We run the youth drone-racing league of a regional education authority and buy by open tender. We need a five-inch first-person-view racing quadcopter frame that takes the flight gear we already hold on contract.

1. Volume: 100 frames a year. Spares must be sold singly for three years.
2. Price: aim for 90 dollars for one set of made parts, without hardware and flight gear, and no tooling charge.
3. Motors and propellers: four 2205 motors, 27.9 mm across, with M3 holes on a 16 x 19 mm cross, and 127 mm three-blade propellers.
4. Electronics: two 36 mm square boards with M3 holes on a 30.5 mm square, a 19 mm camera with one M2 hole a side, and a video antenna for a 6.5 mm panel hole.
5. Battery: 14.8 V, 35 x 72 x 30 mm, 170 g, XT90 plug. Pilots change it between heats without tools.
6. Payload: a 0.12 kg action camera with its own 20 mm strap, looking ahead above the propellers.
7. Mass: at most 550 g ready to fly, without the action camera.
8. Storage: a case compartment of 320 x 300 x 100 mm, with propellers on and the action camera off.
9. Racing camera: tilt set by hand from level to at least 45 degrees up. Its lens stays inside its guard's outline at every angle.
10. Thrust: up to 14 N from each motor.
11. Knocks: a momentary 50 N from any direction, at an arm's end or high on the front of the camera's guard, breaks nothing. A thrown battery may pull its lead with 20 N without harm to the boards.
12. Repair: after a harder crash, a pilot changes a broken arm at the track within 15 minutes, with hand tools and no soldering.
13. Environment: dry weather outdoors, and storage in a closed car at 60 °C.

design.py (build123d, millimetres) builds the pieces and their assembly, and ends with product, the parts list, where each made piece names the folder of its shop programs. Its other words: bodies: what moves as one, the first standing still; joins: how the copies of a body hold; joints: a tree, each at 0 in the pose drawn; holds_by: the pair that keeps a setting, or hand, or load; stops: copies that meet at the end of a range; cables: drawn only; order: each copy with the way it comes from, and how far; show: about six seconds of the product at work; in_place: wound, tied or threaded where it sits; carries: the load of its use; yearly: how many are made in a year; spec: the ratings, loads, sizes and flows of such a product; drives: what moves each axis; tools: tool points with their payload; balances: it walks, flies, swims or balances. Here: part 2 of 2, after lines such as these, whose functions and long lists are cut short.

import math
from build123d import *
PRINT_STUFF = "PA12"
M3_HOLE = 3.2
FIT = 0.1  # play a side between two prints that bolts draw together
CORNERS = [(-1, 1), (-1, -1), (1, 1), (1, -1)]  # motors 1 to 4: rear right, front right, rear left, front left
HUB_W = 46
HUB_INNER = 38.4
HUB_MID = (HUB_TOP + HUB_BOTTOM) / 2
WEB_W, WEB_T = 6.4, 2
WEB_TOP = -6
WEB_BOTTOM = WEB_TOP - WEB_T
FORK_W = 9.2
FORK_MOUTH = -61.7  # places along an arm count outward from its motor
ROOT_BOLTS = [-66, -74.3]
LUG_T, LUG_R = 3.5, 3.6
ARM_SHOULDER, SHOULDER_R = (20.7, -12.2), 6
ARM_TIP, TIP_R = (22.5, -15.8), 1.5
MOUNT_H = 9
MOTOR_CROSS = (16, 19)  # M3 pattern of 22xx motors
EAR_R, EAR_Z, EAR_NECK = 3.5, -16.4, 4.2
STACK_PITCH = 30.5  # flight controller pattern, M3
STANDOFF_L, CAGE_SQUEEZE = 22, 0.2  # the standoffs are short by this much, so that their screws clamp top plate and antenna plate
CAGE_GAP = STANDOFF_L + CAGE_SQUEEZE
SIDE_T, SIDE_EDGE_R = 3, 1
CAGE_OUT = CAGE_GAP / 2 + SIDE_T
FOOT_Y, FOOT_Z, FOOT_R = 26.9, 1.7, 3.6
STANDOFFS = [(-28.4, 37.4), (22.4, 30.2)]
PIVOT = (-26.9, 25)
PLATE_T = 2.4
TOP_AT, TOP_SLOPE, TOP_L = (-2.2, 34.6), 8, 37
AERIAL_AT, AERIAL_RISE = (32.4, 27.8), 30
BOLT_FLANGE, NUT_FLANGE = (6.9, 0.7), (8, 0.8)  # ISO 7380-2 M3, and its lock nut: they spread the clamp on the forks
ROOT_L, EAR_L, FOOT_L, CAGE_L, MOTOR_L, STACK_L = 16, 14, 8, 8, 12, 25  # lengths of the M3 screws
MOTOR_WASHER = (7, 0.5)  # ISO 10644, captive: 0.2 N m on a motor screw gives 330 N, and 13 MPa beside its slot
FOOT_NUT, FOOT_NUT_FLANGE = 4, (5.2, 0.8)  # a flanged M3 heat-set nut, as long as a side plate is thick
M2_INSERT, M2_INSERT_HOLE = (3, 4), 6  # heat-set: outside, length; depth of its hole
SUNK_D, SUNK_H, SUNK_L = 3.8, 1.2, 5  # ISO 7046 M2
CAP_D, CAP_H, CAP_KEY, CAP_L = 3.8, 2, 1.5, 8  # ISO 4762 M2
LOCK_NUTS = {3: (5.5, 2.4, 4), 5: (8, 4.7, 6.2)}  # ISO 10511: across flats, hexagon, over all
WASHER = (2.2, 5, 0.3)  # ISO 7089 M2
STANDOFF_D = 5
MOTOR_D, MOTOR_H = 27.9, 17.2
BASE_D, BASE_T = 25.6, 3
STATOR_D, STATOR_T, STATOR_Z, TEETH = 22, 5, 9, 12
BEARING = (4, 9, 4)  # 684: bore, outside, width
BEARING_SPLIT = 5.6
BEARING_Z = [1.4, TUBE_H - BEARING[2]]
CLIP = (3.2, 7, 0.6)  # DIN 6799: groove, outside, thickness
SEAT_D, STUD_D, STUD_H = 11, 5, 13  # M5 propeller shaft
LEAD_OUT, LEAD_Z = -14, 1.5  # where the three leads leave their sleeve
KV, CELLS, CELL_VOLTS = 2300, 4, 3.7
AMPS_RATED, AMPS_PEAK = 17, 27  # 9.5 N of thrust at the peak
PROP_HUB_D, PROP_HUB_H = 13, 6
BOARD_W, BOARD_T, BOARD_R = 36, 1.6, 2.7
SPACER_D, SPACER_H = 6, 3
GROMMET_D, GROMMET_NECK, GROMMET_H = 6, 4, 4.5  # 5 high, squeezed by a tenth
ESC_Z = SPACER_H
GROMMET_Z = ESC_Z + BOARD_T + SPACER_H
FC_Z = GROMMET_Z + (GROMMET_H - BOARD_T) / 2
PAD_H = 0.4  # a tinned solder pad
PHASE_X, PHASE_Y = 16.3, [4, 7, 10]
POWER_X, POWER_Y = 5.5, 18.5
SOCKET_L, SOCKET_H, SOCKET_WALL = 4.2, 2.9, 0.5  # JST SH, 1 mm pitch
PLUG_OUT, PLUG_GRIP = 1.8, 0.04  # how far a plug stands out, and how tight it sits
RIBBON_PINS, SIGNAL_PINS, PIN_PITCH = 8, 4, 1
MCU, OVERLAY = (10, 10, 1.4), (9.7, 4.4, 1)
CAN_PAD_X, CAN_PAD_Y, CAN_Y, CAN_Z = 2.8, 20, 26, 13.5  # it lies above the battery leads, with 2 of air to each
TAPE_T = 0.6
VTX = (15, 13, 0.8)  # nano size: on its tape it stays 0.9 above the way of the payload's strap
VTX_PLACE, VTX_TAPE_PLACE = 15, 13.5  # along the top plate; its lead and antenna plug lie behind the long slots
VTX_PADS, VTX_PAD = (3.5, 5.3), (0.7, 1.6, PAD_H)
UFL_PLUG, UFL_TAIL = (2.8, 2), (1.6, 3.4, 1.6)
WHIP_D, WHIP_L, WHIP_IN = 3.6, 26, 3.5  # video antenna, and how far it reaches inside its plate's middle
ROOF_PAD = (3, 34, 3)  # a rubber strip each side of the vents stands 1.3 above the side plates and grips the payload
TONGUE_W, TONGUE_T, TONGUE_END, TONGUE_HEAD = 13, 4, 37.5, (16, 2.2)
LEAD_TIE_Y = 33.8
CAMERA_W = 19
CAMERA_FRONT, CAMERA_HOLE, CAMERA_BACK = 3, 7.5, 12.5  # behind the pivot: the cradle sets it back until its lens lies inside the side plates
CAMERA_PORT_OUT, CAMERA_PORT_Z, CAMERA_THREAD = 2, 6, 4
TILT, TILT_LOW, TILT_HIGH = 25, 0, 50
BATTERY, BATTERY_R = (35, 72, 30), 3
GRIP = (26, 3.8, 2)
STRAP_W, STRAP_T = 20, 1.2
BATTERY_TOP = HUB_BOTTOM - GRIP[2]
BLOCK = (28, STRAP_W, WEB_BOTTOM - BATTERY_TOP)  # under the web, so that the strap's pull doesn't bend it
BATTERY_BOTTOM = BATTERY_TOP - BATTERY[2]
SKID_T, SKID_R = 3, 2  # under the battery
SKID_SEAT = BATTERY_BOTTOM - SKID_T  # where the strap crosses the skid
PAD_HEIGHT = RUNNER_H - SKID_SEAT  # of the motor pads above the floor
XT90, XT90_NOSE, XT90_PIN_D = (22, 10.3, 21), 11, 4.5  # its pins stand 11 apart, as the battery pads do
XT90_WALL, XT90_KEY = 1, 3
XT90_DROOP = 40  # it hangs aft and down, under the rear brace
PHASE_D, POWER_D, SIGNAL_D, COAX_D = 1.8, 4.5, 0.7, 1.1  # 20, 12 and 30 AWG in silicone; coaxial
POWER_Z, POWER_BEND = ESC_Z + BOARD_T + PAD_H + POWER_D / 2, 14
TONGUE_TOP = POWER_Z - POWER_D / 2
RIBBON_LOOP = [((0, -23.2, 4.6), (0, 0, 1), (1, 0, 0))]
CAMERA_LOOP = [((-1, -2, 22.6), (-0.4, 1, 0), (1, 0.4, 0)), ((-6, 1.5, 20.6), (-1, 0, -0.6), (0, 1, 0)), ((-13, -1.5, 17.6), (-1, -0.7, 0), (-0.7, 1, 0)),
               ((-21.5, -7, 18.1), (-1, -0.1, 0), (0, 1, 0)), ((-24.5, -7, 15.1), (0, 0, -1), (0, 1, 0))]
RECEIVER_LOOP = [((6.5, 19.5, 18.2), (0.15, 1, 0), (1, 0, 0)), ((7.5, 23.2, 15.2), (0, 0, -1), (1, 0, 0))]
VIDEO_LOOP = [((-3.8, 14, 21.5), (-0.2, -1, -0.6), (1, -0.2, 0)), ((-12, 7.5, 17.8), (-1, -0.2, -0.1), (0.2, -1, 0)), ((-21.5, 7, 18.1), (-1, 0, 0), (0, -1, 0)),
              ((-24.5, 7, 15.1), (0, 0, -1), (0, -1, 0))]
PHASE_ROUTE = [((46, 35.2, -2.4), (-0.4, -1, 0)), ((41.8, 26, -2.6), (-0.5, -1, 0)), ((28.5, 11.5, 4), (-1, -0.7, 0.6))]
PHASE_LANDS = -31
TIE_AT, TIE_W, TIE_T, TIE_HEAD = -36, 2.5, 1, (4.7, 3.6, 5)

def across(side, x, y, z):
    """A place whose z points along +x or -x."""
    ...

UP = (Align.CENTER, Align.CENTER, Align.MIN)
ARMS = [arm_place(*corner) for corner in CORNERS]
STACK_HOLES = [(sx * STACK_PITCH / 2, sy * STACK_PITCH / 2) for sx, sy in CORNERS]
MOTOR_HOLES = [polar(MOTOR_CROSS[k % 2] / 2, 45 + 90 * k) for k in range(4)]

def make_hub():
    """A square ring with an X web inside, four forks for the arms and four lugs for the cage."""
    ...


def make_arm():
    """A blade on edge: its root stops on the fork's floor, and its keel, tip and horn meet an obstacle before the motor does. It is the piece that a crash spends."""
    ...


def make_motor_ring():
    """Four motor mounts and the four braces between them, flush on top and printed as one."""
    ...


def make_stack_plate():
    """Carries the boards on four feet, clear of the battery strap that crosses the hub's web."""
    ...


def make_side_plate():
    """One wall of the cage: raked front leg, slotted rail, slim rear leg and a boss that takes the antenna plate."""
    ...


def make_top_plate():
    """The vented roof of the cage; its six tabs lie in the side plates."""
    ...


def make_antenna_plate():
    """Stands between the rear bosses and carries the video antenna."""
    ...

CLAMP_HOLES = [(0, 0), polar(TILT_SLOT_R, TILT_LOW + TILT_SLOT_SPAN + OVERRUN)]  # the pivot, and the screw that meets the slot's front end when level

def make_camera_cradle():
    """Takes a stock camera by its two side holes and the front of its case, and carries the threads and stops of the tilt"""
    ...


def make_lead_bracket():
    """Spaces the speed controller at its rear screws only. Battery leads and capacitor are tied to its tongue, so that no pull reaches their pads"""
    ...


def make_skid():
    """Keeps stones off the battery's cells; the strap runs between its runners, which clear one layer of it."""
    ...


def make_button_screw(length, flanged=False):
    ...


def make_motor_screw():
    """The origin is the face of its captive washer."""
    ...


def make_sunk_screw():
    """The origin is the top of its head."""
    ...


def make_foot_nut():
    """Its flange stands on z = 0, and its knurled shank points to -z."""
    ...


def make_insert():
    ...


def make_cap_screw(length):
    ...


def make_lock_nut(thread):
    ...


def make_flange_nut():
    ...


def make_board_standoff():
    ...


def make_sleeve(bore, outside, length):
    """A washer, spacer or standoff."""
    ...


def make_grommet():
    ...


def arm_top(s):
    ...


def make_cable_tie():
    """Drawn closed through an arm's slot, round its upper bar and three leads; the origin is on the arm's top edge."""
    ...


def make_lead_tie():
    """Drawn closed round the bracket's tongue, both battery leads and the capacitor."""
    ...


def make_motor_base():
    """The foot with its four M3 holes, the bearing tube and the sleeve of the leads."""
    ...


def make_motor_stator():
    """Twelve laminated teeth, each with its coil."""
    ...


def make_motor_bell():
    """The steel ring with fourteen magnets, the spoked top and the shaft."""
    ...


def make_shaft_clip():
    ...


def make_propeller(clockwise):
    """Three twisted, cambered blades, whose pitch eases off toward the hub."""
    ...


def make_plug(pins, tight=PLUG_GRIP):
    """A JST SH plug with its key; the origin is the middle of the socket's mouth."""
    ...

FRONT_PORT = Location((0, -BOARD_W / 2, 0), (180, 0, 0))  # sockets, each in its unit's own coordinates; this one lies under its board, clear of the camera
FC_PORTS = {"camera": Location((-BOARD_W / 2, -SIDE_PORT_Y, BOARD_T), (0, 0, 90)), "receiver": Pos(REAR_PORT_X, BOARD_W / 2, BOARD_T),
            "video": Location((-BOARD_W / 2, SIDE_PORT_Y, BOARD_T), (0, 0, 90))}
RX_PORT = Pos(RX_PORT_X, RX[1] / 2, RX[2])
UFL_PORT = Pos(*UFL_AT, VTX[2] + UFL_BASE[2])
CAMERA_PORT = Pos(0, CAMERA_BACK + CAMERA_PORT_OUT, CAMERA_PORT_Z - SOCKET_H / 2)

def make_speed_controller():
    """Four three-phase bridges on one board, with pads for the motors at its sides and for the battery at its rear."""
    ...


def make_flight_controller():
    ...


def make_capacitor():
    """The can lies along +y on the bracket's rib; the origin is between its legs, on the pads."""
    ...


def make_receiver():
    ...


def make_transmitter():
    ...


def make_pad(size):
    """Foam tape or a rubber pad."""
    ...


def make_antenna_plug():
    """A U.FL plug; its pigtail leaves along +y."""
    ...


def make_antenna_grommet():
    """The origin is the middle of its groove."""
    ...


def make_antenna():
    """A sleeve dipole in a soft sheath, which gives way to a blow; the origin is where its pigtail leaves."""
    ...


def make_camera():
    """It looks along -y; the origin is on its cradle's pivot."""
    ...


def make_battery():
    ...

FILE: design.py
def make_strap():
    """Drawn closed: over the hub's web, down through its side windows and round battery and skid."""
    wide, shoulder = BATTERY[0] / 2, STRAP_W / 2 + WEB_W / math.sqrt(2)
    with BuildPart() as strap:
        with BuildSketch(Plane.XZ) as loop:
            Polygon((-wide, SKID_SEAT), (wide, SKID_SEAT), (wide, BATTERY_TOP), (shoulder, WEB_TOP), (-shoulder, WEB_TOP), (-wide, BATTERY_TOP), align=None)
            fillet(loop.vertices().group_by(Axis.Y)[0], SKID_R)
            inner = loop.sketch_local
            offset(amount=STRAP_T)
            add(inner, mode=Mode.SUBTRACT)
        extrude(amount=STRAP_W / 2, both=True)
    return strap.part


def xt90_outline(inset):
    """The keyed section of an XT90 plug."""
    with BuildSketch() as outline:
        Rectangle(XT90[0] - 2 * inset, XT90[1] - 2 * inset)
        chamfer(outline.vertices().group_by(Axis.X)[0], XT90_KEY - inset)
    return outline.sketch


def make_xt90_male():
    with BuildPart() as male:
        extrude(xt90_outline(0), amount=XT90[2])
        extrude(xt90_outline(XT90_WALL), amount=XT90_NOSE, mode=Mode.SUBTRACT)
        with GridLocations(2 * POWER_X, 0, 2, 1):
            with Locations((0, 0, 1)):
                Cylinder((XT90_PIN_D + PLUG_GRIP) / 2, XT90_NOSE, align=UP)
    return male.part


def make_xt90_female():
    with BuildPart() as female:
        extrude(xt90_outline(XT90_WALL), amount=XT90_NOSE)
        extrude(xt90_outline(0), amount=-XT90[2] / 2)
        with GridLocations(2 * POWER_X, 0, 2, 1):
            Cylinder(XT90_PIN_D / 2, XT90_NOSE, align=UP, mode=Mode.SUBTRACT)
    return female.part


# ---------------------------------------------------------------- places
PADS = Pos(0, 0, PAD_HEIGHT)
MOTORS = [PADS * arm for arm in ARMS]
CLOCKWISE = [sx != sy for sx, sy in CORNERS]
PROPS = [motor * Pos(0, 0, MOTOR_H) for motor in MOTORS]
STACK = [PADS * Pos(x, y) for x, y in STACK_HOLES]
ESC, FC = PADS * Pos(0, 0, ESC_Z), PADS * Pos(0, 0, FC_Z)
RX_TAPE = FC * Pos(0, 0, BOARD_T + MCU[2])
RECEIVER = RX_TAPE * Pos(0, 0, TAPE_T)
TOP = PADS * Location((0, *TOP_AT), (-TOP_SLOPE, 0, 0))
VTX_TAPE = TOP * Location((0, VTX_TAPE_PLACE, -PLATE_T / 2), (0, 180, 0))
TRANSMITTER = VTX_TAPE * Pos(0, VTX_PLACE - VTX_TAPE_PLACE, TAPE_T)
AERIAL = PADS * Location((0, *AERIAL_AT), (AERIAL_RISE - 90, 0, 0))
WHIP = AERIAL * Pos(0, 0, -WHIP_IN)
CAMERA = PADS * Location((0, *PIVOT), (-TILT, 0, 0))
PACK = PADS * Pos(0, 0, BATTERY_TOP)
PLUG = PADS * Pos(0, TONGUE_END, POWER_Z - POWER_BEND) * Rot(90 - XT90_DROOP, 0, 0) * Pos(0, POWER_BEND, -XT90[2])
MOUTH = Pos(0, 0, SOCKET_H / 2)
RIBBON_PLUGS = [board * FRONT_PORT * MOUTH for board in (ESC, FC)]
SIGNAL_PLUGS = [place * MOUTH for place in (*[FC * port for port in FC_PORTS.values()], CAMERA * CAMERA_PORT, RECEIVER * RX_PORT)]


def cross_bolts(way, holes):
    """Bolts across each arm: way 1 gives their heads, on the side of the cage's lugs, and -1 their nuts."""
    return [motor * Location((s, way * sx * sy * FORK_W / 2, z), (-90 * way * sx * sy, 0, 0)) * Rot(0, 0, 30)
            for motor, (sx, sy) in zip(MOTORS, CORNERS) for s, z in holes]


ROOT_HEADS, ROOT_NUTS = (cross_bolts(way, [(s, HUB_MID) for s in ROOT_BOLTS]) for way in (1, -1))
EAR_HEADS, EAR_NUTS = (cross_bolts(way, [(0, EAR_Z)]) for way in (1, -1))
FOOT_BOLTS = [PADS * across(sx, CAGE_OUT + FIT + LUG_T, sy * FOOT_Y, FOOT_Z) for sx, sy in CORNERS]
FOOT_NUTS = [PADS * across(-sx, -CAGE_GAP / 2, sy * FOOT_Y, FOOT_Z) for sx, sy in CORNERS]
CAGE_SCREWS = [PADS * across(side, CAGE_OUT, *place) for side in (-1, 1) for place in STANDOFFS]
CAMERA_INSERTS = [CAMERA * across(side, CAGE_GAP / 2, *place) for side in (-1, 1) for place in CLAMP_HOLES]
CAMERA_WASHERS = [place * Pos(0, 0, SIDE_T) for place in CAMERA_INSERTS]
CASE_SCREWS = [CAMERA * across(side, CAGE_GAP / 2 - FIT, CAMERA_HOLE, 0) for side in (-1, 1)]

if __name__ == "__main__":
    arm, side_plate, roof_pad = make_arm(), make_side_plate(), make_pad(ROOF_PAD)
    ear_bolt, foot_bolt, cage_screw, stack_screw = (make_button_screw(length) for length in (EAR_L, FOOT_L, CAGE_L, STACK_L))
    motor_screw, foot_nut, insert, case_screw = make_motor_screw(), make_foot_nut(), make_insert(), make_sunk_screw()
    root_bolt, root_nut, board_standoff = make_button_screw(ROOT_L, flanged=True), make_flange_nut(), make_board_standoff()
    m2x8, m3_nut, m5_nut, washer = make_cap_screw(CAP_L), make_lock_nut(3), make_lock_nut(5), make_sleeve(*WASHER)
    standoff, spacer, grommet = make_sleeve(3, STANDOFF_D, STANDOFF_L), make_sleeve(M3_HOLE, SPACER_D, SPACER_H), make_grommet()
    base, stator, bell, clip = make_motor_base(), make_motor_stator(), make_motor_bell(), make_shaft_clip()
    inner_ring, outer_ring = make_sleeve(BEARING[0], BEARING_SPLIT, BEARING[2]), make_sleeve(BEARING_SPLIT + 2 * FIT, *BEARING[1:])
    cw, ccw, tie, grip = make_propeller(True), make_propeller(False), make_cable_tie(), make_pad(GRIP)
    tape, ribbon_plug, signal_plug = make_pad((*MCU[:2], TAPE_T)), make_plug(RIBBON_PINS), make_plug(SIGNAL_PINS)
    assembly = Compound(children=[
        PADS * make_hub(),  # Hub-1
        *[motor * arm for motor in MOTORS],  # Arm
        PADS * make_motor_ring(),  # Motor ring-1
        PADS * make_stack_plate(),  # Stack plate-1
        *[PADS * Pos(side * (CAGE_GAP + SIDE_T) / 2, 0, 0) * side_plate for side in (-1, 1)],  # Side plate
        TOP * make_top_plate(),  # Top plate-1
        AERIAL * make_antenna_plate(),  # Antenna plate-1
        *[place * root_bolt for place in ROOT_HEADS],  # Root bolt
        *[place * root_nut for place in ROOT_NUTS],  # Root nut
        *[place * ear_bolt for place in EAR_HEADS],  # Ear bolt
        *[place * m3_nut for place in EAR_NUTS],  # Ear nut
        *[place * foot_bolt for place in FOOT_BOLTS],  # Foot bolt
        *[place * foot_nut for place in FOOT_NUTS],  # Foot nut
        *[PADS * across(1, -STANDOFF_L / 2, *place) * standoff for place in STANDOFFS],  # Standoff
        *[place * cage_screw for place in CAGE_SCREWS],  # Cage screw
        *[motor * base for motor in MOTORS],  # Motor base
        *[motor * stator for motor in MOTORS],  # Motor stator
        *[motor * bell for motor in MOTORS],  # Motor bell
        *[motor * Pos(0, 0, z) * outer_ring for motor in MOTORS for z in BEARING_Z],  # Bearing outer ring
        *[motor * Pos(0, 0, z) * inner_ring for motor in MOTORS for z in BEARING_Z],  # Bearing inner ring
        *[motor * Pos(0, 0, BEARING_Z[0] - CLIP[2]) * clip for motor in MOTORS],  # Shaft clip
        *[motor * Location((x, y, -MOUNT_H), (180, 0, 0)) * motor_screw for motor in MOTORS for x, y in MOTOR_HOLES],  # Motor screw
        *[place * cw for place, hand in zip(PROPS, CLOCKWISE) if hand],  # Propeller CW
        *[place * ccw for place, hand in zip(PROPS, CLOCKWISE) if not hand],  # Propeller CCW
        *[place * Pos(0, 0, PROP_HUB_H) * m5_nut for place in PROPS],  # Propeller nut
        *[motor * Location((TIE_AT, 0, arm_top(TIE_AT))) * tie for motor in MOTORS],  # Cable tie
        *[place * Location((0, 0, WEB_BOTTOM), (180, 0, 0)) * stack_screw for place in STACK],  # Stack screw
        *[place * spacer for place, (sx, sy) in zip(STACK, CORNERS) if sy < 0],  # Spacer
        PADS * make_lead_bracket(),  # Lead bracket-1
        PADS * Pos(0, LEAD_TIE_Y) * make_lead_tie(),  # Lead tie-1
        *[place * Pos(0, 0, ESC_Z + BOARD_T) * board_standoff for place in STACK],  # Board standoff
        *[place * Pos(0, 0, GROMMET_Z) * grommet for place in STACK],  # Grommet
        *[place * Pos(0, 0, GROMMET_Z + GROMMET_H) * m3_nut for place in STACK],  # Stack nut
        ESC * make_speed_controller(),  # Speed controller-1
        ESC * Pos(0, CAN_PAD_Y, BOARD_T + PAD_H) * make_capacitor(),  # Capacitor-1
        FC * make_flight_controller(),  # Flight controller-1
        *[place * tape for place in (RX_TAPE, VTX_TAPE)],  # Foam tape
        RECEIVER * make_receiver(),  # Receiver-1
        TRANSMITTER * make_transmitter(),  # Video transmitter-1
        *[place * ribbon_plug for place in RIBBON_PLUGS],  # Ribbon plug
        *[place * signal_plug for place in SIGNAL_PLUGS],  # Signal plug
        TRANSMITTER * UFL_PORT * make_antenna_plug(),  # Antenna plug-1
        AERIAL * make_antenna_grommet(),  # Antenna grommet-1
        WHIP * make_antenna(),  # Antenna-1
        CAMERA * make_camera(),  # Camera-1
        CAMERA * make_camera_cradle(),  # Camera cradle-1
        *[place * insert for place in CAMERA_INSERTS],  # Cradle insert
        *[place * case_screw for place in CASE_SCREWS],  # Case screw
        *[place * washer for place in CAMERA_WASHERS],  # Camera washer
        *[place * Pos(0, 0, WASHER[2]) * m2x8 for place in CAMERA_WASHERS],  # Camera screw
        *[TOP * Pos(side * ((CAGE_GAP - ROOF_PAD[0]) / 2 - FIT), 0, PLATE_T / 2) * roof_pad for side in (-1, 1)],  # Roof pad
        *[PACK * Pos(0, side * (HUB_W + HUB_INNER) / 4, 0) * grip for side in (-1, 1)],  # Grip pad
        PACK * make_pad(BLOCK),  # Battery pad-1
        PACK * make_battery(),  # Battery-1
        PADS * Pos(0, 0, BATTERY_BOTTOM) * make_skid(),  # Skid-1
        PADS * make_strap(),  # Battery strap-1
        PLUG * make_xt90_male(),  # XT90 plug-1
        PLUG * make_xt90_female(),  # XT90 socket-1
    ])


# ---------------------------------------------------------------- the product
def at(place, *point):
    return [round(v, 3) for v in (place * Pos(*point)).position]


def toward(place, *way):
    return [round(v, 4) for v in ((place * Pos(*way)).position - place.position).normalized()]


def via(place, point, way, body="frame"):
    return [body, at(place, *point), toward(place, *way)]


def copies(name, *numbers):
    return [f"{name}-{n}" for n in numbers]


def screwed(name, places, travel, first=1):
    """One step for each screw or nut, along its own axis."""
    return [{"put": [f"{name}-{k}"], "from": toward(place, 0, 0, 1), "travel": travel} for k, place in enumerate(places, first)]


def put(names, way, travel):
    return {"put": names, "from": way, "travel": travel}


def printed(folder):
    return {"folder": folder, "material": PRINT_STUFF, "finish": "#2b2b29 plastic"}


def steel(name):
    return {"bought": name, "finish": "blackened steel"}


def unit(name, material, finish, grams, **more):
    return {"bought": name, "material": material, "finish": finish, "grams": grams, **more}


def thread(male, d, pitch, start, end):
    return {"male": male, "d": d, "pitch": pitch, "from": list(start), "to": list(end)}


def locked_screw(kind, d, pitch, length, grams):
    return unit(f"{kind} M{d} x {length} with nylon thread lock patch", "steel", "blackened steel", grams, threads=[thread(True, d, pitch, (0, 0, 0), (0, 0, -length))])


def phase_lead(k, lane):
    """One of a motor's three leads: down to the arm, under the tie, past the fork on the side away from the lug, and up to its pad."""
    (sx, sy), motor, off = CORNERS[k], MOTORS[k], (lane - 1) * PHASE_D
    climb = (-1, 0, arm_top(FORK_MOUTH) - arm_top(FORK_MOUTH + 1))

    def mirrored(x, y, z):
        return sx * x, sy * y, z

    return {"d": PHASE_D, "finish": "black rubber", "through": [
        via(motor, (LEAD_OUT, sx * sy * off, LEAD_Z), (-1, 0, 0)),
        *[via(motor, (s, sx * sy * off, arm_top(s) + PHASE_D / 2 + FIT), climb) for s in (PHASE_LANDS, TIE_AT - TIE_W / 2)],
        *[via(PADS, mirrored(*(Vector(point) + Vector(way[1], -way[0]).normalized() * off)), mirrored(*way)) for point, way in PHASE_ROUTE],
        via(ESC, mirrored(PHASE_X, PHASE_Y[lane], BOARD_T + PAD_H + PHASE_D / 2), mirrored(-1, -0.2, 0))]}


def power_leads(side, finish):
    """One pole: from the battery round to the XT90 pair, and from there under the tie to the speed controller."""
    x, bend = side * POWER_X, PLUG * Pos(0, -POWER_BEND, -XT90[2] / 2)
    turns = [via(bend * Rot(-(180 - XT90_DROOP) * k / 3, 0, 0), (x, POWER_BEND, 0), Z_UP) for k in (3, 2, 1, 0)]
    pack = ["frame", [x, BATTERY[1] / 2, turns[0][1][2]], AFT]
    return [{"d": POWER_D, "finish": finish, "through": [pack, *turns]},
            {"d": POWER_D, "finish": finish, "through": [via(PLUG, (x, 0, XT90[2]), Z_UP), *[via(PADS, (x, y, POWER_Z), (0, -1, 0)) for y in (TONGUE_END, POWER_Y)]]}]


def plugged(start, end, loop, pins=SIGNAL_PINS, body="frame"):
    """The cores of a lead, side by side from the back of a plug or from solder pads to a plug; the first is its plus."""
    lanes = [(k - (pins - 1) / 2) * PIN_PITCH for k in range(pins)]
    first, last = (math.copysign(1, Vector(toward(place, 1, 0, 0)).dot(Vector(spot[2]))) for place, spot in ((start, loop[0]), (end, loop[-1])))
    return [{"d": SIGNAL_D, "finish": "black rubber" if k else RED, "through": [
        via(start, (first * lane, 0, 0), (0, 1, 0), body), *[via(PADS, Vector(point) + Vector(side).normalized() * lane, way) for point, way, side in loop],
        via(end, (last * lane, 0, 0), (0, -1, 0))]} for k, lane in enumerate(lanes)]


def motor_screw_steps(k):
    """A screw on the inner circle rises at the outer end of its slot, where its washer passes ear and bolt, and slides in before it meets its thread."""
    slide = (MOTOR_CROSS[1] - MOTOR_CROSS[0]) / 2
    return [{"put": [f"Motor screw-{4 * k + n + 1}"], "path": [[0, 0, -BASE_T], [round(slide * v, 3) for v in toward(MOTORS[k], x, y, 0)], [0, 0, -25]]} if n % 2 == 0
            else put([f"Motor screw-{4 * k + n + 1}"], Z_DOWN, 25) for n, (x, y) in enumerate(MOTOR_HOLES)]


FOUR = (1, 2, 3, 4)
KNOCK = 50  # newtons, for a moment: a hard push of the hand, or ten times the craft's weight
RED = "#7a1410 rubber"
Z_UP, Z_DOWN, LEFT, RIGHT, AFT = [0, 0, 1], [0, 0, -1], [1, 0, 0], [-1, 0, 0], [0, 1, 0]
MOTOR = f"brushless racing motor 2205, {KV} KV, 16.8 V {AMPS_PEAK} A, M5 shaft"
PROPELLER = "three-blade propeller 5 x 4.3 inch, bore 5, "
PROPELLERS = ["Propeller CW-1", "Propeller CCW-1", "Propeller CCW-2", "Propeller CW-2"]
TORQUE_PER_AMP = 60 / (2 * math.pi * KV)
FIXED_PARTS = [[f"Motor base-{n}", f"Motor stator-{n}", *copies("Bearing outer ring", 2 * n - 1, 2 * n)] for n in FOUR]
TURNING_PARTS = [[f"Motor bell-{n}", f"Shaft clip-{n}", *copies("Bearing inner ring", 2 * n - 1, 2 * n)] for n in FOUR]
SOCKETS = ["Flight controller-1"] * 3 + ["Camera-1", "Receiver-1"]
RIBBON_ENDS, SIGNAL_ENDS = ([plug * Pos(0, PLUG_OUT, 0) for plug in plugs] for plugs in (RIBBON_PLUGS, SIGNAL_PLUGS))
CRADLE_PARTS = ["Camera cradle-1", *copies("Cradle insert", *FOUR), *copies("Case screw", 1, 2)]


def rotors(turns):
    return {f"rotor {n}": 360 * turns for n in FOUR}


product = {
    "name": "Printed FPV racing quadcopter",
    "yearly": 100,
    "pieces": {
        "Hub": printed("hub"),
        "Arm": printed("arm"),
        "Motor ring": printed("motor_ring"),
        "Stack plate": printed("stack_plate"),
        "Side plate": printed("side_plate"),
        "Top plate": printed("top_plate"),
        "Antenna plate": printed("antenna_plate"),
        "Camera cradle": printed("camera_cradle"),
        "Lead bracket": printed("lead_bracket"),
        "Skid": printed("skid"),
        "Root bolt": unit(f"flanged button head screw M3 x {ROOT_L}, ISO 7380-2", "steel", "blackened steel", 1.2, threads=[thread(True, 3, 0.5, (0, 0, 0), (0, 0, -ROOT_L))]),
        "Root nut": unit("flanged nylon-insert lock nut M3", "steel", "blackened steel", 0.7, threads=[thread(False, 3, 0.5, (0, 0, 0), (0, 0, NUT_FLANGE[1] + LOCK_NUTS[3][1]))]),
        "Ear bolt": steel(f"ISO7380 M3x{EAR_L}"),
        "Ear nut": steel("ISO10511 M3"),
        "Foot bolt": locked_screw("button head screw", 3, 0.5, FOOT_L, 0.6),
        "Foot nut": unit("flanged knurled heat-set insert M3, 4 x 3", "brass", "brass", 0.2, threads=[thread(False, 3, 0.5, (0, 0, -SIDE_T), (0, 0, FOOT_NUT_FLANGE[1]))]),
        "Cage screw": locked_screw("button head screw", 3, 0.5, CAGE_L, 0.6),
        "Motor screw": unit(f"button head screw M3 x {MOTOR_L} with captive washer 7 x 0.5 and nylon thread lock patch", "steel", "blackened steel", 0.9,
                            threads=[thread(True, 3, 0.5, (0, 0, 0), (0, 0, MOTOR_WASHER[1] - MOTOR_L))]),
        "Propeller nut": steel("ISO7040 M5"),
        "Stack screw": steel(f"ISO7380 M3x{STACK_L}"),
        "Stack nut": steel("ISO10511 M3"),
        "Camera washer": steel("ISO7089 M2"),
        "Camera screw": locked_screw("socket cap screw", 2, 0.4, CAP_L, 0.35),
        "Case screw": unit(f"countersunk cross-recess screw M2 x {SUNK_L}, ISO 7046, with nylon thread lock patch", "steel", "blackened steel", 0.15,
                           threads=[thread(True, 2, 0.4, (0, 0, -SUNK_H), (0, 0, -SUNK_L))]),
        "Cradle insert": {"bought": f"INSERT M2x{M2_INSERT[1]}"},
        "Standoff": unit("aluminium round spacer M3 x 22, threaded, outside 5", "aluminium", "black anodised", 0.8, threads=[thread(False, 3, 0.5, (0, 0, 0), (0, 0, STANDOFF_L))]),
        "Motor base": unit(MOTOR, "aluminium 7075", "black anodised", 3.3, threads=[thread(False, 3, 0.5, (x, y, 0), (x, y, BASE_T)) for x, y in MOTOR_HOLES]),
        "Motor stator": unit(MOTOR, "copper on silicon steel", "copper", 11.5),
        "Motor bell": unit(MOTOR, "aluminium and steel", "black anodised", 12.2, threads=[thread(True, STUD_D, 0.8, (0, 0, MOTOR_H), (0, 0, MOTOR_H + STUD_H))]),
        "Bearing outer ring": unit(MOTOR, "bearing steel 100Cr6", "steel", 0.7),  # balls and shields count with the rings
        "Bearing inner ring": unit(MOTOR, "bearing steel 100Cr6", "steel", 0.3),
        "Shaft clip": unit(MOTOR, "spring steel", "blackened steel", 0.1),
        "Propeller CW": unit(PROPELLER + "clockwise", "PC", "clear", 4),
        "Propeller CCW": unit(PROPELLER + "anticlockwise", "PC", "clear", 4),
        "Cable tie": unit("cable tie 2.5 x 100, nylon, 80 N", "pa66", "black plastic", 0.2, flexible=True),
        "Lead tie": unit("cable tie 2.5 x 100, nylon, 80 N", "pa66", "black plastic", 0.2, flexible=True),
        "Board standoff": unit("hexagon standoff M3 x 3, female-female, 5.5 across flats, nylon", "pa66", "black plastic", 0.07, threads=[thread(False, 3, 0.5, (0, 0, 0), (0, 0, SPACER_H))]),
        "Spacer": unit("round spacer M3 x 3, bore 3.2, outside 6, nylon", "pa6", "black plastic", 0.07),
        "Grommet": unit("vibration grommet M3, 6 x 5, for a 4 mm hole", "silicone", "black rubber", 0.1),
        "Speed controller": unit("four-channel brushless speed controller with current sensor, 30 A a channel, 16.8 V, holes 30.5", "FR4", "#16261d plastic", 12),
        "Capacitor": unit("low-ESR electrolytic capacitor 470 uF 25 V", "aluminium", "black plastic", 1.2),
        "Flight controller": unit("flight controller with gyroscope, barometer, video overlay, buzzer and 5 V 2 A regulator, holes 30.5", "FR4", "#16261d plastic", 7.3),
        "Foam tape": unit("double-sided foam tape 10 x 10 x 0.6", "foam", "black foam", 0.03),
        "Receiver": unit("2.4 GHz radio receiver with ceramic aerial, 5 V 0.1 A", "FR4", "#16261d plastic", 1),
        "Video transmitter": unit("5.8 GHz nano video transmitter 25 mW with pit mode and thermal cut-back, 5 V 0.3 A", "FR4", "#16261d plastic", 1),
        "Ribbon plug": unit("JST SH plug, 8 ways", "pa66", "grey plastic", 0.1),
        "Signal plug": unit("JST SH plug, 4 ways", "pa66", "grey plastic", 0.05),
        "Antenna plug": unit("U.FL coaxial plug", "brass", "brass", 0.05),
        "Antenna grommet": unit("rubber grommet for a 1/4 inch hole, bore 3.2, 2.4 mm panel", "rubber", "black rubber", 0.3, flexible=True),
        "Antenna": unit("flexible 5.8 GHz whip antenna on a U.FL pigtail", "copper in a heat-shrink sheath", "black rubber", 0.8),
        "Camera": unit("micro FPV camera 19 x 19 x 20 with one brass M2 insert a side, 5 V 0.15 A", "ABS", "black plastic", 9, threads=[
            thread(False, 2, 0.4, (side * CAMERA_W / 2, CAMERA_HOLE, 0), (side * (CAMERA_W / 2 - CAMERA_THREAD), CAMERA_HOLE, 0)) for side in (-1, 1)]),
        "Roof pad": unit("self-adhesive rubber strip 3 thick", "rubber", "black rubber", 0.35),
        "Grip pad": unit("self-adhesive rubber strip 2 thick", "rubber", "black rubber", 0.25),
        "Battery pad": unit("self-adhesive rubber pad 10 thick", "rubber", "black rubber", 6.7),
        "Battery": unit("lithium polymer battery 4S 14.8 V 1500 mAh 100 C", "foil pouch, lithium polymer", "dark grey plastic", 170),
        "Battery strap": unit("hook-and-loop battery strap 20 x 250", "fabric", "black fabric", 4, flexible=True),
        "XT90 plug": unit("XT90 connector, male, 90 A continuous, 120 A burst", "pa66", "black plastic", 7),
        "XT90 socket": unit("XT90 connector, female, 90 A continuous, 120 A burst", "pa66", "black plastic", 7),
    },
    "bodies": {
        "frame": ["Hub-1"],
        **{f"rotor {n}": [*TURNING_PARTS[n - 1], PROPELLERS[n - 1], f"Propeller nut-{n}"] for n in FOUR},
        "camera": ["Camera-1", "Signal plug-4", *CRADLE_PARTS, *copies("Camera washer", *FOUR), *copies("Camera screw", *FOUR)],
    },
    "joins": [
        ["Capacitor-1", "Speed controller-1", "solder"],
        ["Foam tape-1", "Flight controller-1", "glue"], ["Receiver-1", "Foam tape-1", "glue"],
        ["Foam tape-2", "Top plate-1", "glue"], ["Video transmitter-1", "Foam tape-2", "glue"],
        *[[pad, "Hub-1", "glue"] for pad in (*copies("Grip pad", 1, 2), "Battery pad-1")],
        *[[pad, "Top plate-1", "glue"] for pad in copies("Roof pad", 1, 2)],
        *[[f"Foot nut-{n}", f"Side plate-{(n + 1) // 2}", "press"] for n in FOUR],  # pressed in hot, as the cradle's inserts are
        *[[f"Cradle insert-{n}", "Camera cradle-1", "press"] for n in FOUR],
        ["Ribbon plug-1", "Speed controller-1", "press"], ["Ribbon plug-2", "Flight controller-1", "press"],
        *[[f"Signal plug-{n}", owner, "press"] for n, owner in enumerate(SOCKETS, 1)],
        ["Antenna plug-1", "Video transmitter-1", "press"],
        ["XT90 socket-1", "XT90 plug-1", "press"],  # the pair hangs on its leads, which the lead tie holds
        ["Antenna-1", "Antenna grommet-1", "press"],  # it stretches the rubber's bore by an eighth
        *[[f"Cable tie-{n}", f"Arm-{n}", "tie"] for n in FOUR],
        ["Lead tie-1", "Lead bracket-1", "tie"],
        ["Battery strap-1", "Hub-1", "tie"], ["Battery strap-1", "Battery-1", "tie"], ["Battery strap-1", "Skid-1", "tie"],  # it is pulled through a buckle and closed by hook and loop
    ],
    "joints": [
        *[{"name": f"rotor {n}", "type": "hinge", "on": "frame", "moves": f"rotor {n}", "at": at(motor, 0, 0, STATOR_Z), "axis": Z_DOWN if hand else Z_UP}
          for n, motor, hand in zip(FOUR, MOTORS, CLOCKWISE)],
        {"name": "camera tilt", "type": "hinge", "on": "frame", "moves": "camera", "at": at(CAMERA, 0, 0, 0), "axis": RIGHT,
         "range": [TILT_LOW - TILT, TILT_HIGH - TILT], "holds_by": ["Camera washer-4", "Side plate-2"]},
    ],
    "stops": [{"joint": "camera tilt", "at": TILT_HIGH - TILT, "between": ["Camera cradle-1", "Side plate-2"]},
              {"joint": "camera tilt", "at": TILT_LOW - TILT, "between": ["Camera screw-4", "Side plate-2"]}],
    "drives": [{"joint": f"rotor {n}", "by": [f"Motor stator-{n}", f"Motor bell-{n}"], "rated": round(TORQUE_PER_AMP * AMPS_RATED, 3),
                "peak": round(TORQUE_PER_AMP * AMPS_PEAK, 3), "speed": round(6 * KV * CELLS * CELL_VOLTS), "brake": False} for n in FOUR],  # the speed without a propeller
    # The payload is an action camera on the two roof pads; its own strap, 20 wide, goes through the side plates' long slots
    "tools": [{"on": "Top plate-1", "at": at(TOP, 0, 0, PLATE_T / 2 + ROOF_PAD[2]), "payload_kg": 0.12}],
    "carries": [{"on": copies("Roof pad", 1, 2), "newtons": 10}],  # that camera at full thrust
    "balances": True,  # it flies, with open propellers as racers have; at rest it stands on its skid
    # Rails: the battery gives 14.8 V, through the XT90 pair (90 A, 120 A in bursts) and two 12 AWG leads, to the speed controller and its capacitor:
    #   8 A in the hover, 68 A with all motors at their rating and 108 A at their peak; the cells give 150 A.
    #   The ribbon takes 14.8 V, 0.4 A to the flight controller, whose regulator gives 5 V, 2 A and bears a short circuit.
    # Motors 1 to 4: 27 A in bursts, each from one 30 A channel of the speed controller over three 20 AWG leads. They brake
    #   electrically and commutate by back-EMF, so there is no brake or encoder. Throttle and current signals run in the ribbon.
    # Camera (5 V, 0.15 A), receiver (5 V, 0.1 A) and video transmitter (5 V, 0.3 A): one four-way lead each, with supply,
    #   ground and signals, to the flight controller, which carries gyroscope and barometer. A coaxial pigtail feeds the antenna.
    # Protection: no fuse and no low-voltage cut-off, since either would drop it from the air. The flight controller reads the speed
    #   controller's shunt and eases the throttle to 80 A after five seconds above that. Under 3.5 V a cell it warns the pilot by video
    #   overlay and buzzer, and the motors run on. The battery is charged off the craft, through a balance lead that is left off
    # Stop: the radio's arming switch or its failsafe cuts all four channels, and the XT90 pair isolates the battery.
    "cables": [
        *[phase_lead(k, lane) for k in range(4) for lane in range(3)],
        *power_leads(1, RED), *power_leads(-1, "black rubber"),
        *plugged(*RIBBON_ENDS, RIBBON_LOOP, RIBBON_PINS),
        *plugged(SIGNAL_ENDS[3], SIGNAL_ENDS[0], CAMERA_LOOP, body="camera"),
        *plugged(SIGNAL_ENDS[4], SIGNAL_ENDS[1], RECEIVER_LOOP),
        *plugged(TRANSMITTER * Location((*VTX_PADS, VTX[2] + PAD_H), (90, 0, 0)), SIGNAL_ENDS[2], VIDEO_LOOP),
        {"d": COAX_D, "finish": "black rubber", "through": [via(TRANSMITTER * UFL_PORT, (0, UFL_TAIL[1], UFL_PLUG[1] - UFL_TAIL[2] / 2), AFT), via(WHIP, (0, 0, 0), Z_UP)]},
    ],
    "order": [
        {"put": ["Hub-1"]},
        *[step for k, motor in enumerate(MOTORS) for step in (  # each arm stays on its keys, and is bolted before the next
            put([f"Arm-{k + 1}"], toward(motor, 1, 0, 0), 25),
            *screwed("Root bolt", ROOT_HEADS[2 * k:2 * k + 2], 18, first=2 * k + 1), *screwed("Root nut", ROOT_NUTS[2 * k:2 * k + 2], 8, first=2 * k + 1))],
        put(["Motor ring-1"], Z_UP, 30),
        *screwed("Ear bolt", EAR_HEADS, 16), *screwed("Ear nut", EAR_NUTS, 6),
        *[put(fixed + turning, Z_UP, 20) for fixed, turning in zip(FIXED_PARTS, TURNING_PARTS)],
        *[step for k in range(4) for step in motor_screw_steps(k)],
        put(["Stack plate-1"], Z_UP, 20),
        put(copies("Stack screw", *FOUR), Z_DOWN, 30),
        put([*copies("Spacer", 1, 2), "Lead bracket-1"], Z_UP, 25),
        {"group": "power board", "steps": [  # capacitor and battery leads are soldered on the bench, away from the prints
            {"put": ["Speed controller-1"]}, put(["Capacitor-1"], Z_UP, 20), put(["XT90 plug-1"], AFT, 10)]},
        put(["@power board"], Z_UP, 25),
        put(copies("Board standoff", *FOUR), Z_UP, 20),
        {"put": [*copies("Cable tie", *FOUR), "Lead tie-1"], "in_place": "tied"},

        {"group": "flight controller", "steps": [  # here and at the antenna the grommets are pinched and worked into their holes
            {"put": ["Flight controller-1"]}, put(copies("Grommet", *FOUR), Z_UP, 10), put(["Foam tape-1"], Z_UP, 10), put(["Receiver-1"], Z_UP, 10),
            put(copies("Signal plug", 2, 5), AFT, 5)]},
        put(["@flight controller"], Z_UP, 20),
        put(copies("Stack nut", *FOUR), Z_UP, 10),
        put(copies("Ribbon plug", 1, 2), [0, -1, 0], 10),
        {"group": "roof", "steps": [
            {"put": ["Top plate-1"]}, put(["Foam tape-2"], toward(VTX_TAPE, 0, 0, 1), 10), put(["Video transmitter-1"], toward(VTX_TAPE, 0, 0, 1), 10)]},
        {"group": "aerial mount", "steps": [{"put": ["Antenna plate-1"]}, put(["Antenna grommet-1"], toward(AERIAL, 0, 0, 1), 8), put(["Antenna-1"], toward(AERIAL, 0, 0, -1), WHIP_L)]},
        {"group": "cradled camera", "steps": [
            {"put": ["Camera cradle-1"]}, *screwed("Cradle insert", CAMERA_INSERTS, 6), put(["Camera-1"], toward(CAMERA, 0, 1, 0), 20),
            *screwed("Case screw", CASE_SCREWS, 8), put(["Signal plug-4"], toward(CAMERA, 0, 1, 0), 5)]},
        {"group": "left wall", "steps": [{"put": ["Side plate-2"]}, put(copies("Foot nut", 3, 4), RIGHT, 5)]},
        {"group": "cage", "steps": [
            {"put": ["Side plate-1"]}, put(copies("Foot nut", 1, 2), LEFT, 5), put(copies("Standoff", 1, 2), LEFT, 10), *screwed("Cage screw", CAGE_SCREWS[:2], 12),
            put(["@roof"], LEFT, 10), put(["@aerial mount"], LEFT, 10),
            put(["Antenna plug-1"], toward(TRANSMITTER, 0, 0, 1), 5),
            put(["@cradled camera"], LEFT, 10), put(copies("Camera washer", 1, 2), RIGHT, 5), put(copies("Camera screw", 1, 2), RIGHT, 12),
            put(["@left wall"], LEFT, 10), *screwed("Cage screw", CAGE_SCREWS[2:], 12, first=3),
            put(copies("Camera washer", 3, 4), LEFT, 5), put(copies("Camera screw", 3, 4), LEFT, 12),
            put(copies("Roof pad", 1, 2), toward(TOP, 0, 0, 1), 10)]},
        put(["@cage"], Z_UP, 45),  # its feet drop into the lips of the lugs
        *screwed("Foot bolt", FOOT_BOLTS, 10),
        put(copies("Signal plug", 1, 3), RIGHT, 20),
        put(PROPELLERS, Z_UP, 20),
        put(copies("Propeller nut", *FOUR), Z_UP, 10),
        put([*copies("Grip pad", 1, 2), "Battery pad-1"], Z_DOWN, 10),
        put(["Battery-1"], Z_DOWN, 20),
        put(["Skid-1"], Z_DOWN, 20),
        {"put": ["Battery strap-1"], "in_place": "tied"},  # it slides in between the web and the stack plate
        put(["XT90 socket-1"], toward(PLUG, 0, 0, -1), 15),
    ],
    "show": [
        {"move": {"camera tilt": TILT_HIGH - TILT}, "seconds": 0.8},
        {"move": {"camera tilt": TILT_LOW - TILT}, "seconds": 0.8},
        {"move": {"camera tilt": 0, **rotors(1)}, "seconds": 1.2},
        {"move": rotors(10), "seconds": 3.5, "steady": True},
    ],
    "spec": {
        "grams": 520,
        "volts": CELLS * CELL_VOLTS,
        "mates": [["Stack plate-1", f"holes {STACK_PITCH}"]],
        "loads": [
            *[{"on": f"Motor base-{n}", "newtons": 14, "way": Z_UP, "at": at(motor, 0, 0, 0)} for n, motor in zip(FOUR, MOTORS)],  # the strongest five-inch motors
            *[{"on": "Side plate-2", "newtons": KNOCK, "way": way, "at": at(PADS, CAGE_OUT, *STANDOFFS[0])} for way in (RIGHT, AFT, Z_UP)],
            {"on": "Arm-4", "newtons": KNOCK, "way": toward(MOTORS[3], -1, 0, 0), "at": at(MOTORS[3], ARM_SHOULDER[0], 0, ARM_TIP[1])},
            {"on": "Lead bracket-1", "newtons": 20, "way": [0, 0.7, -0.7], "at": at(PADS, 0, LEAD_TIE_Y, TONGUE_TOP)},  # a thrown battery, until the XT90 pair parts
        ],
    },
}
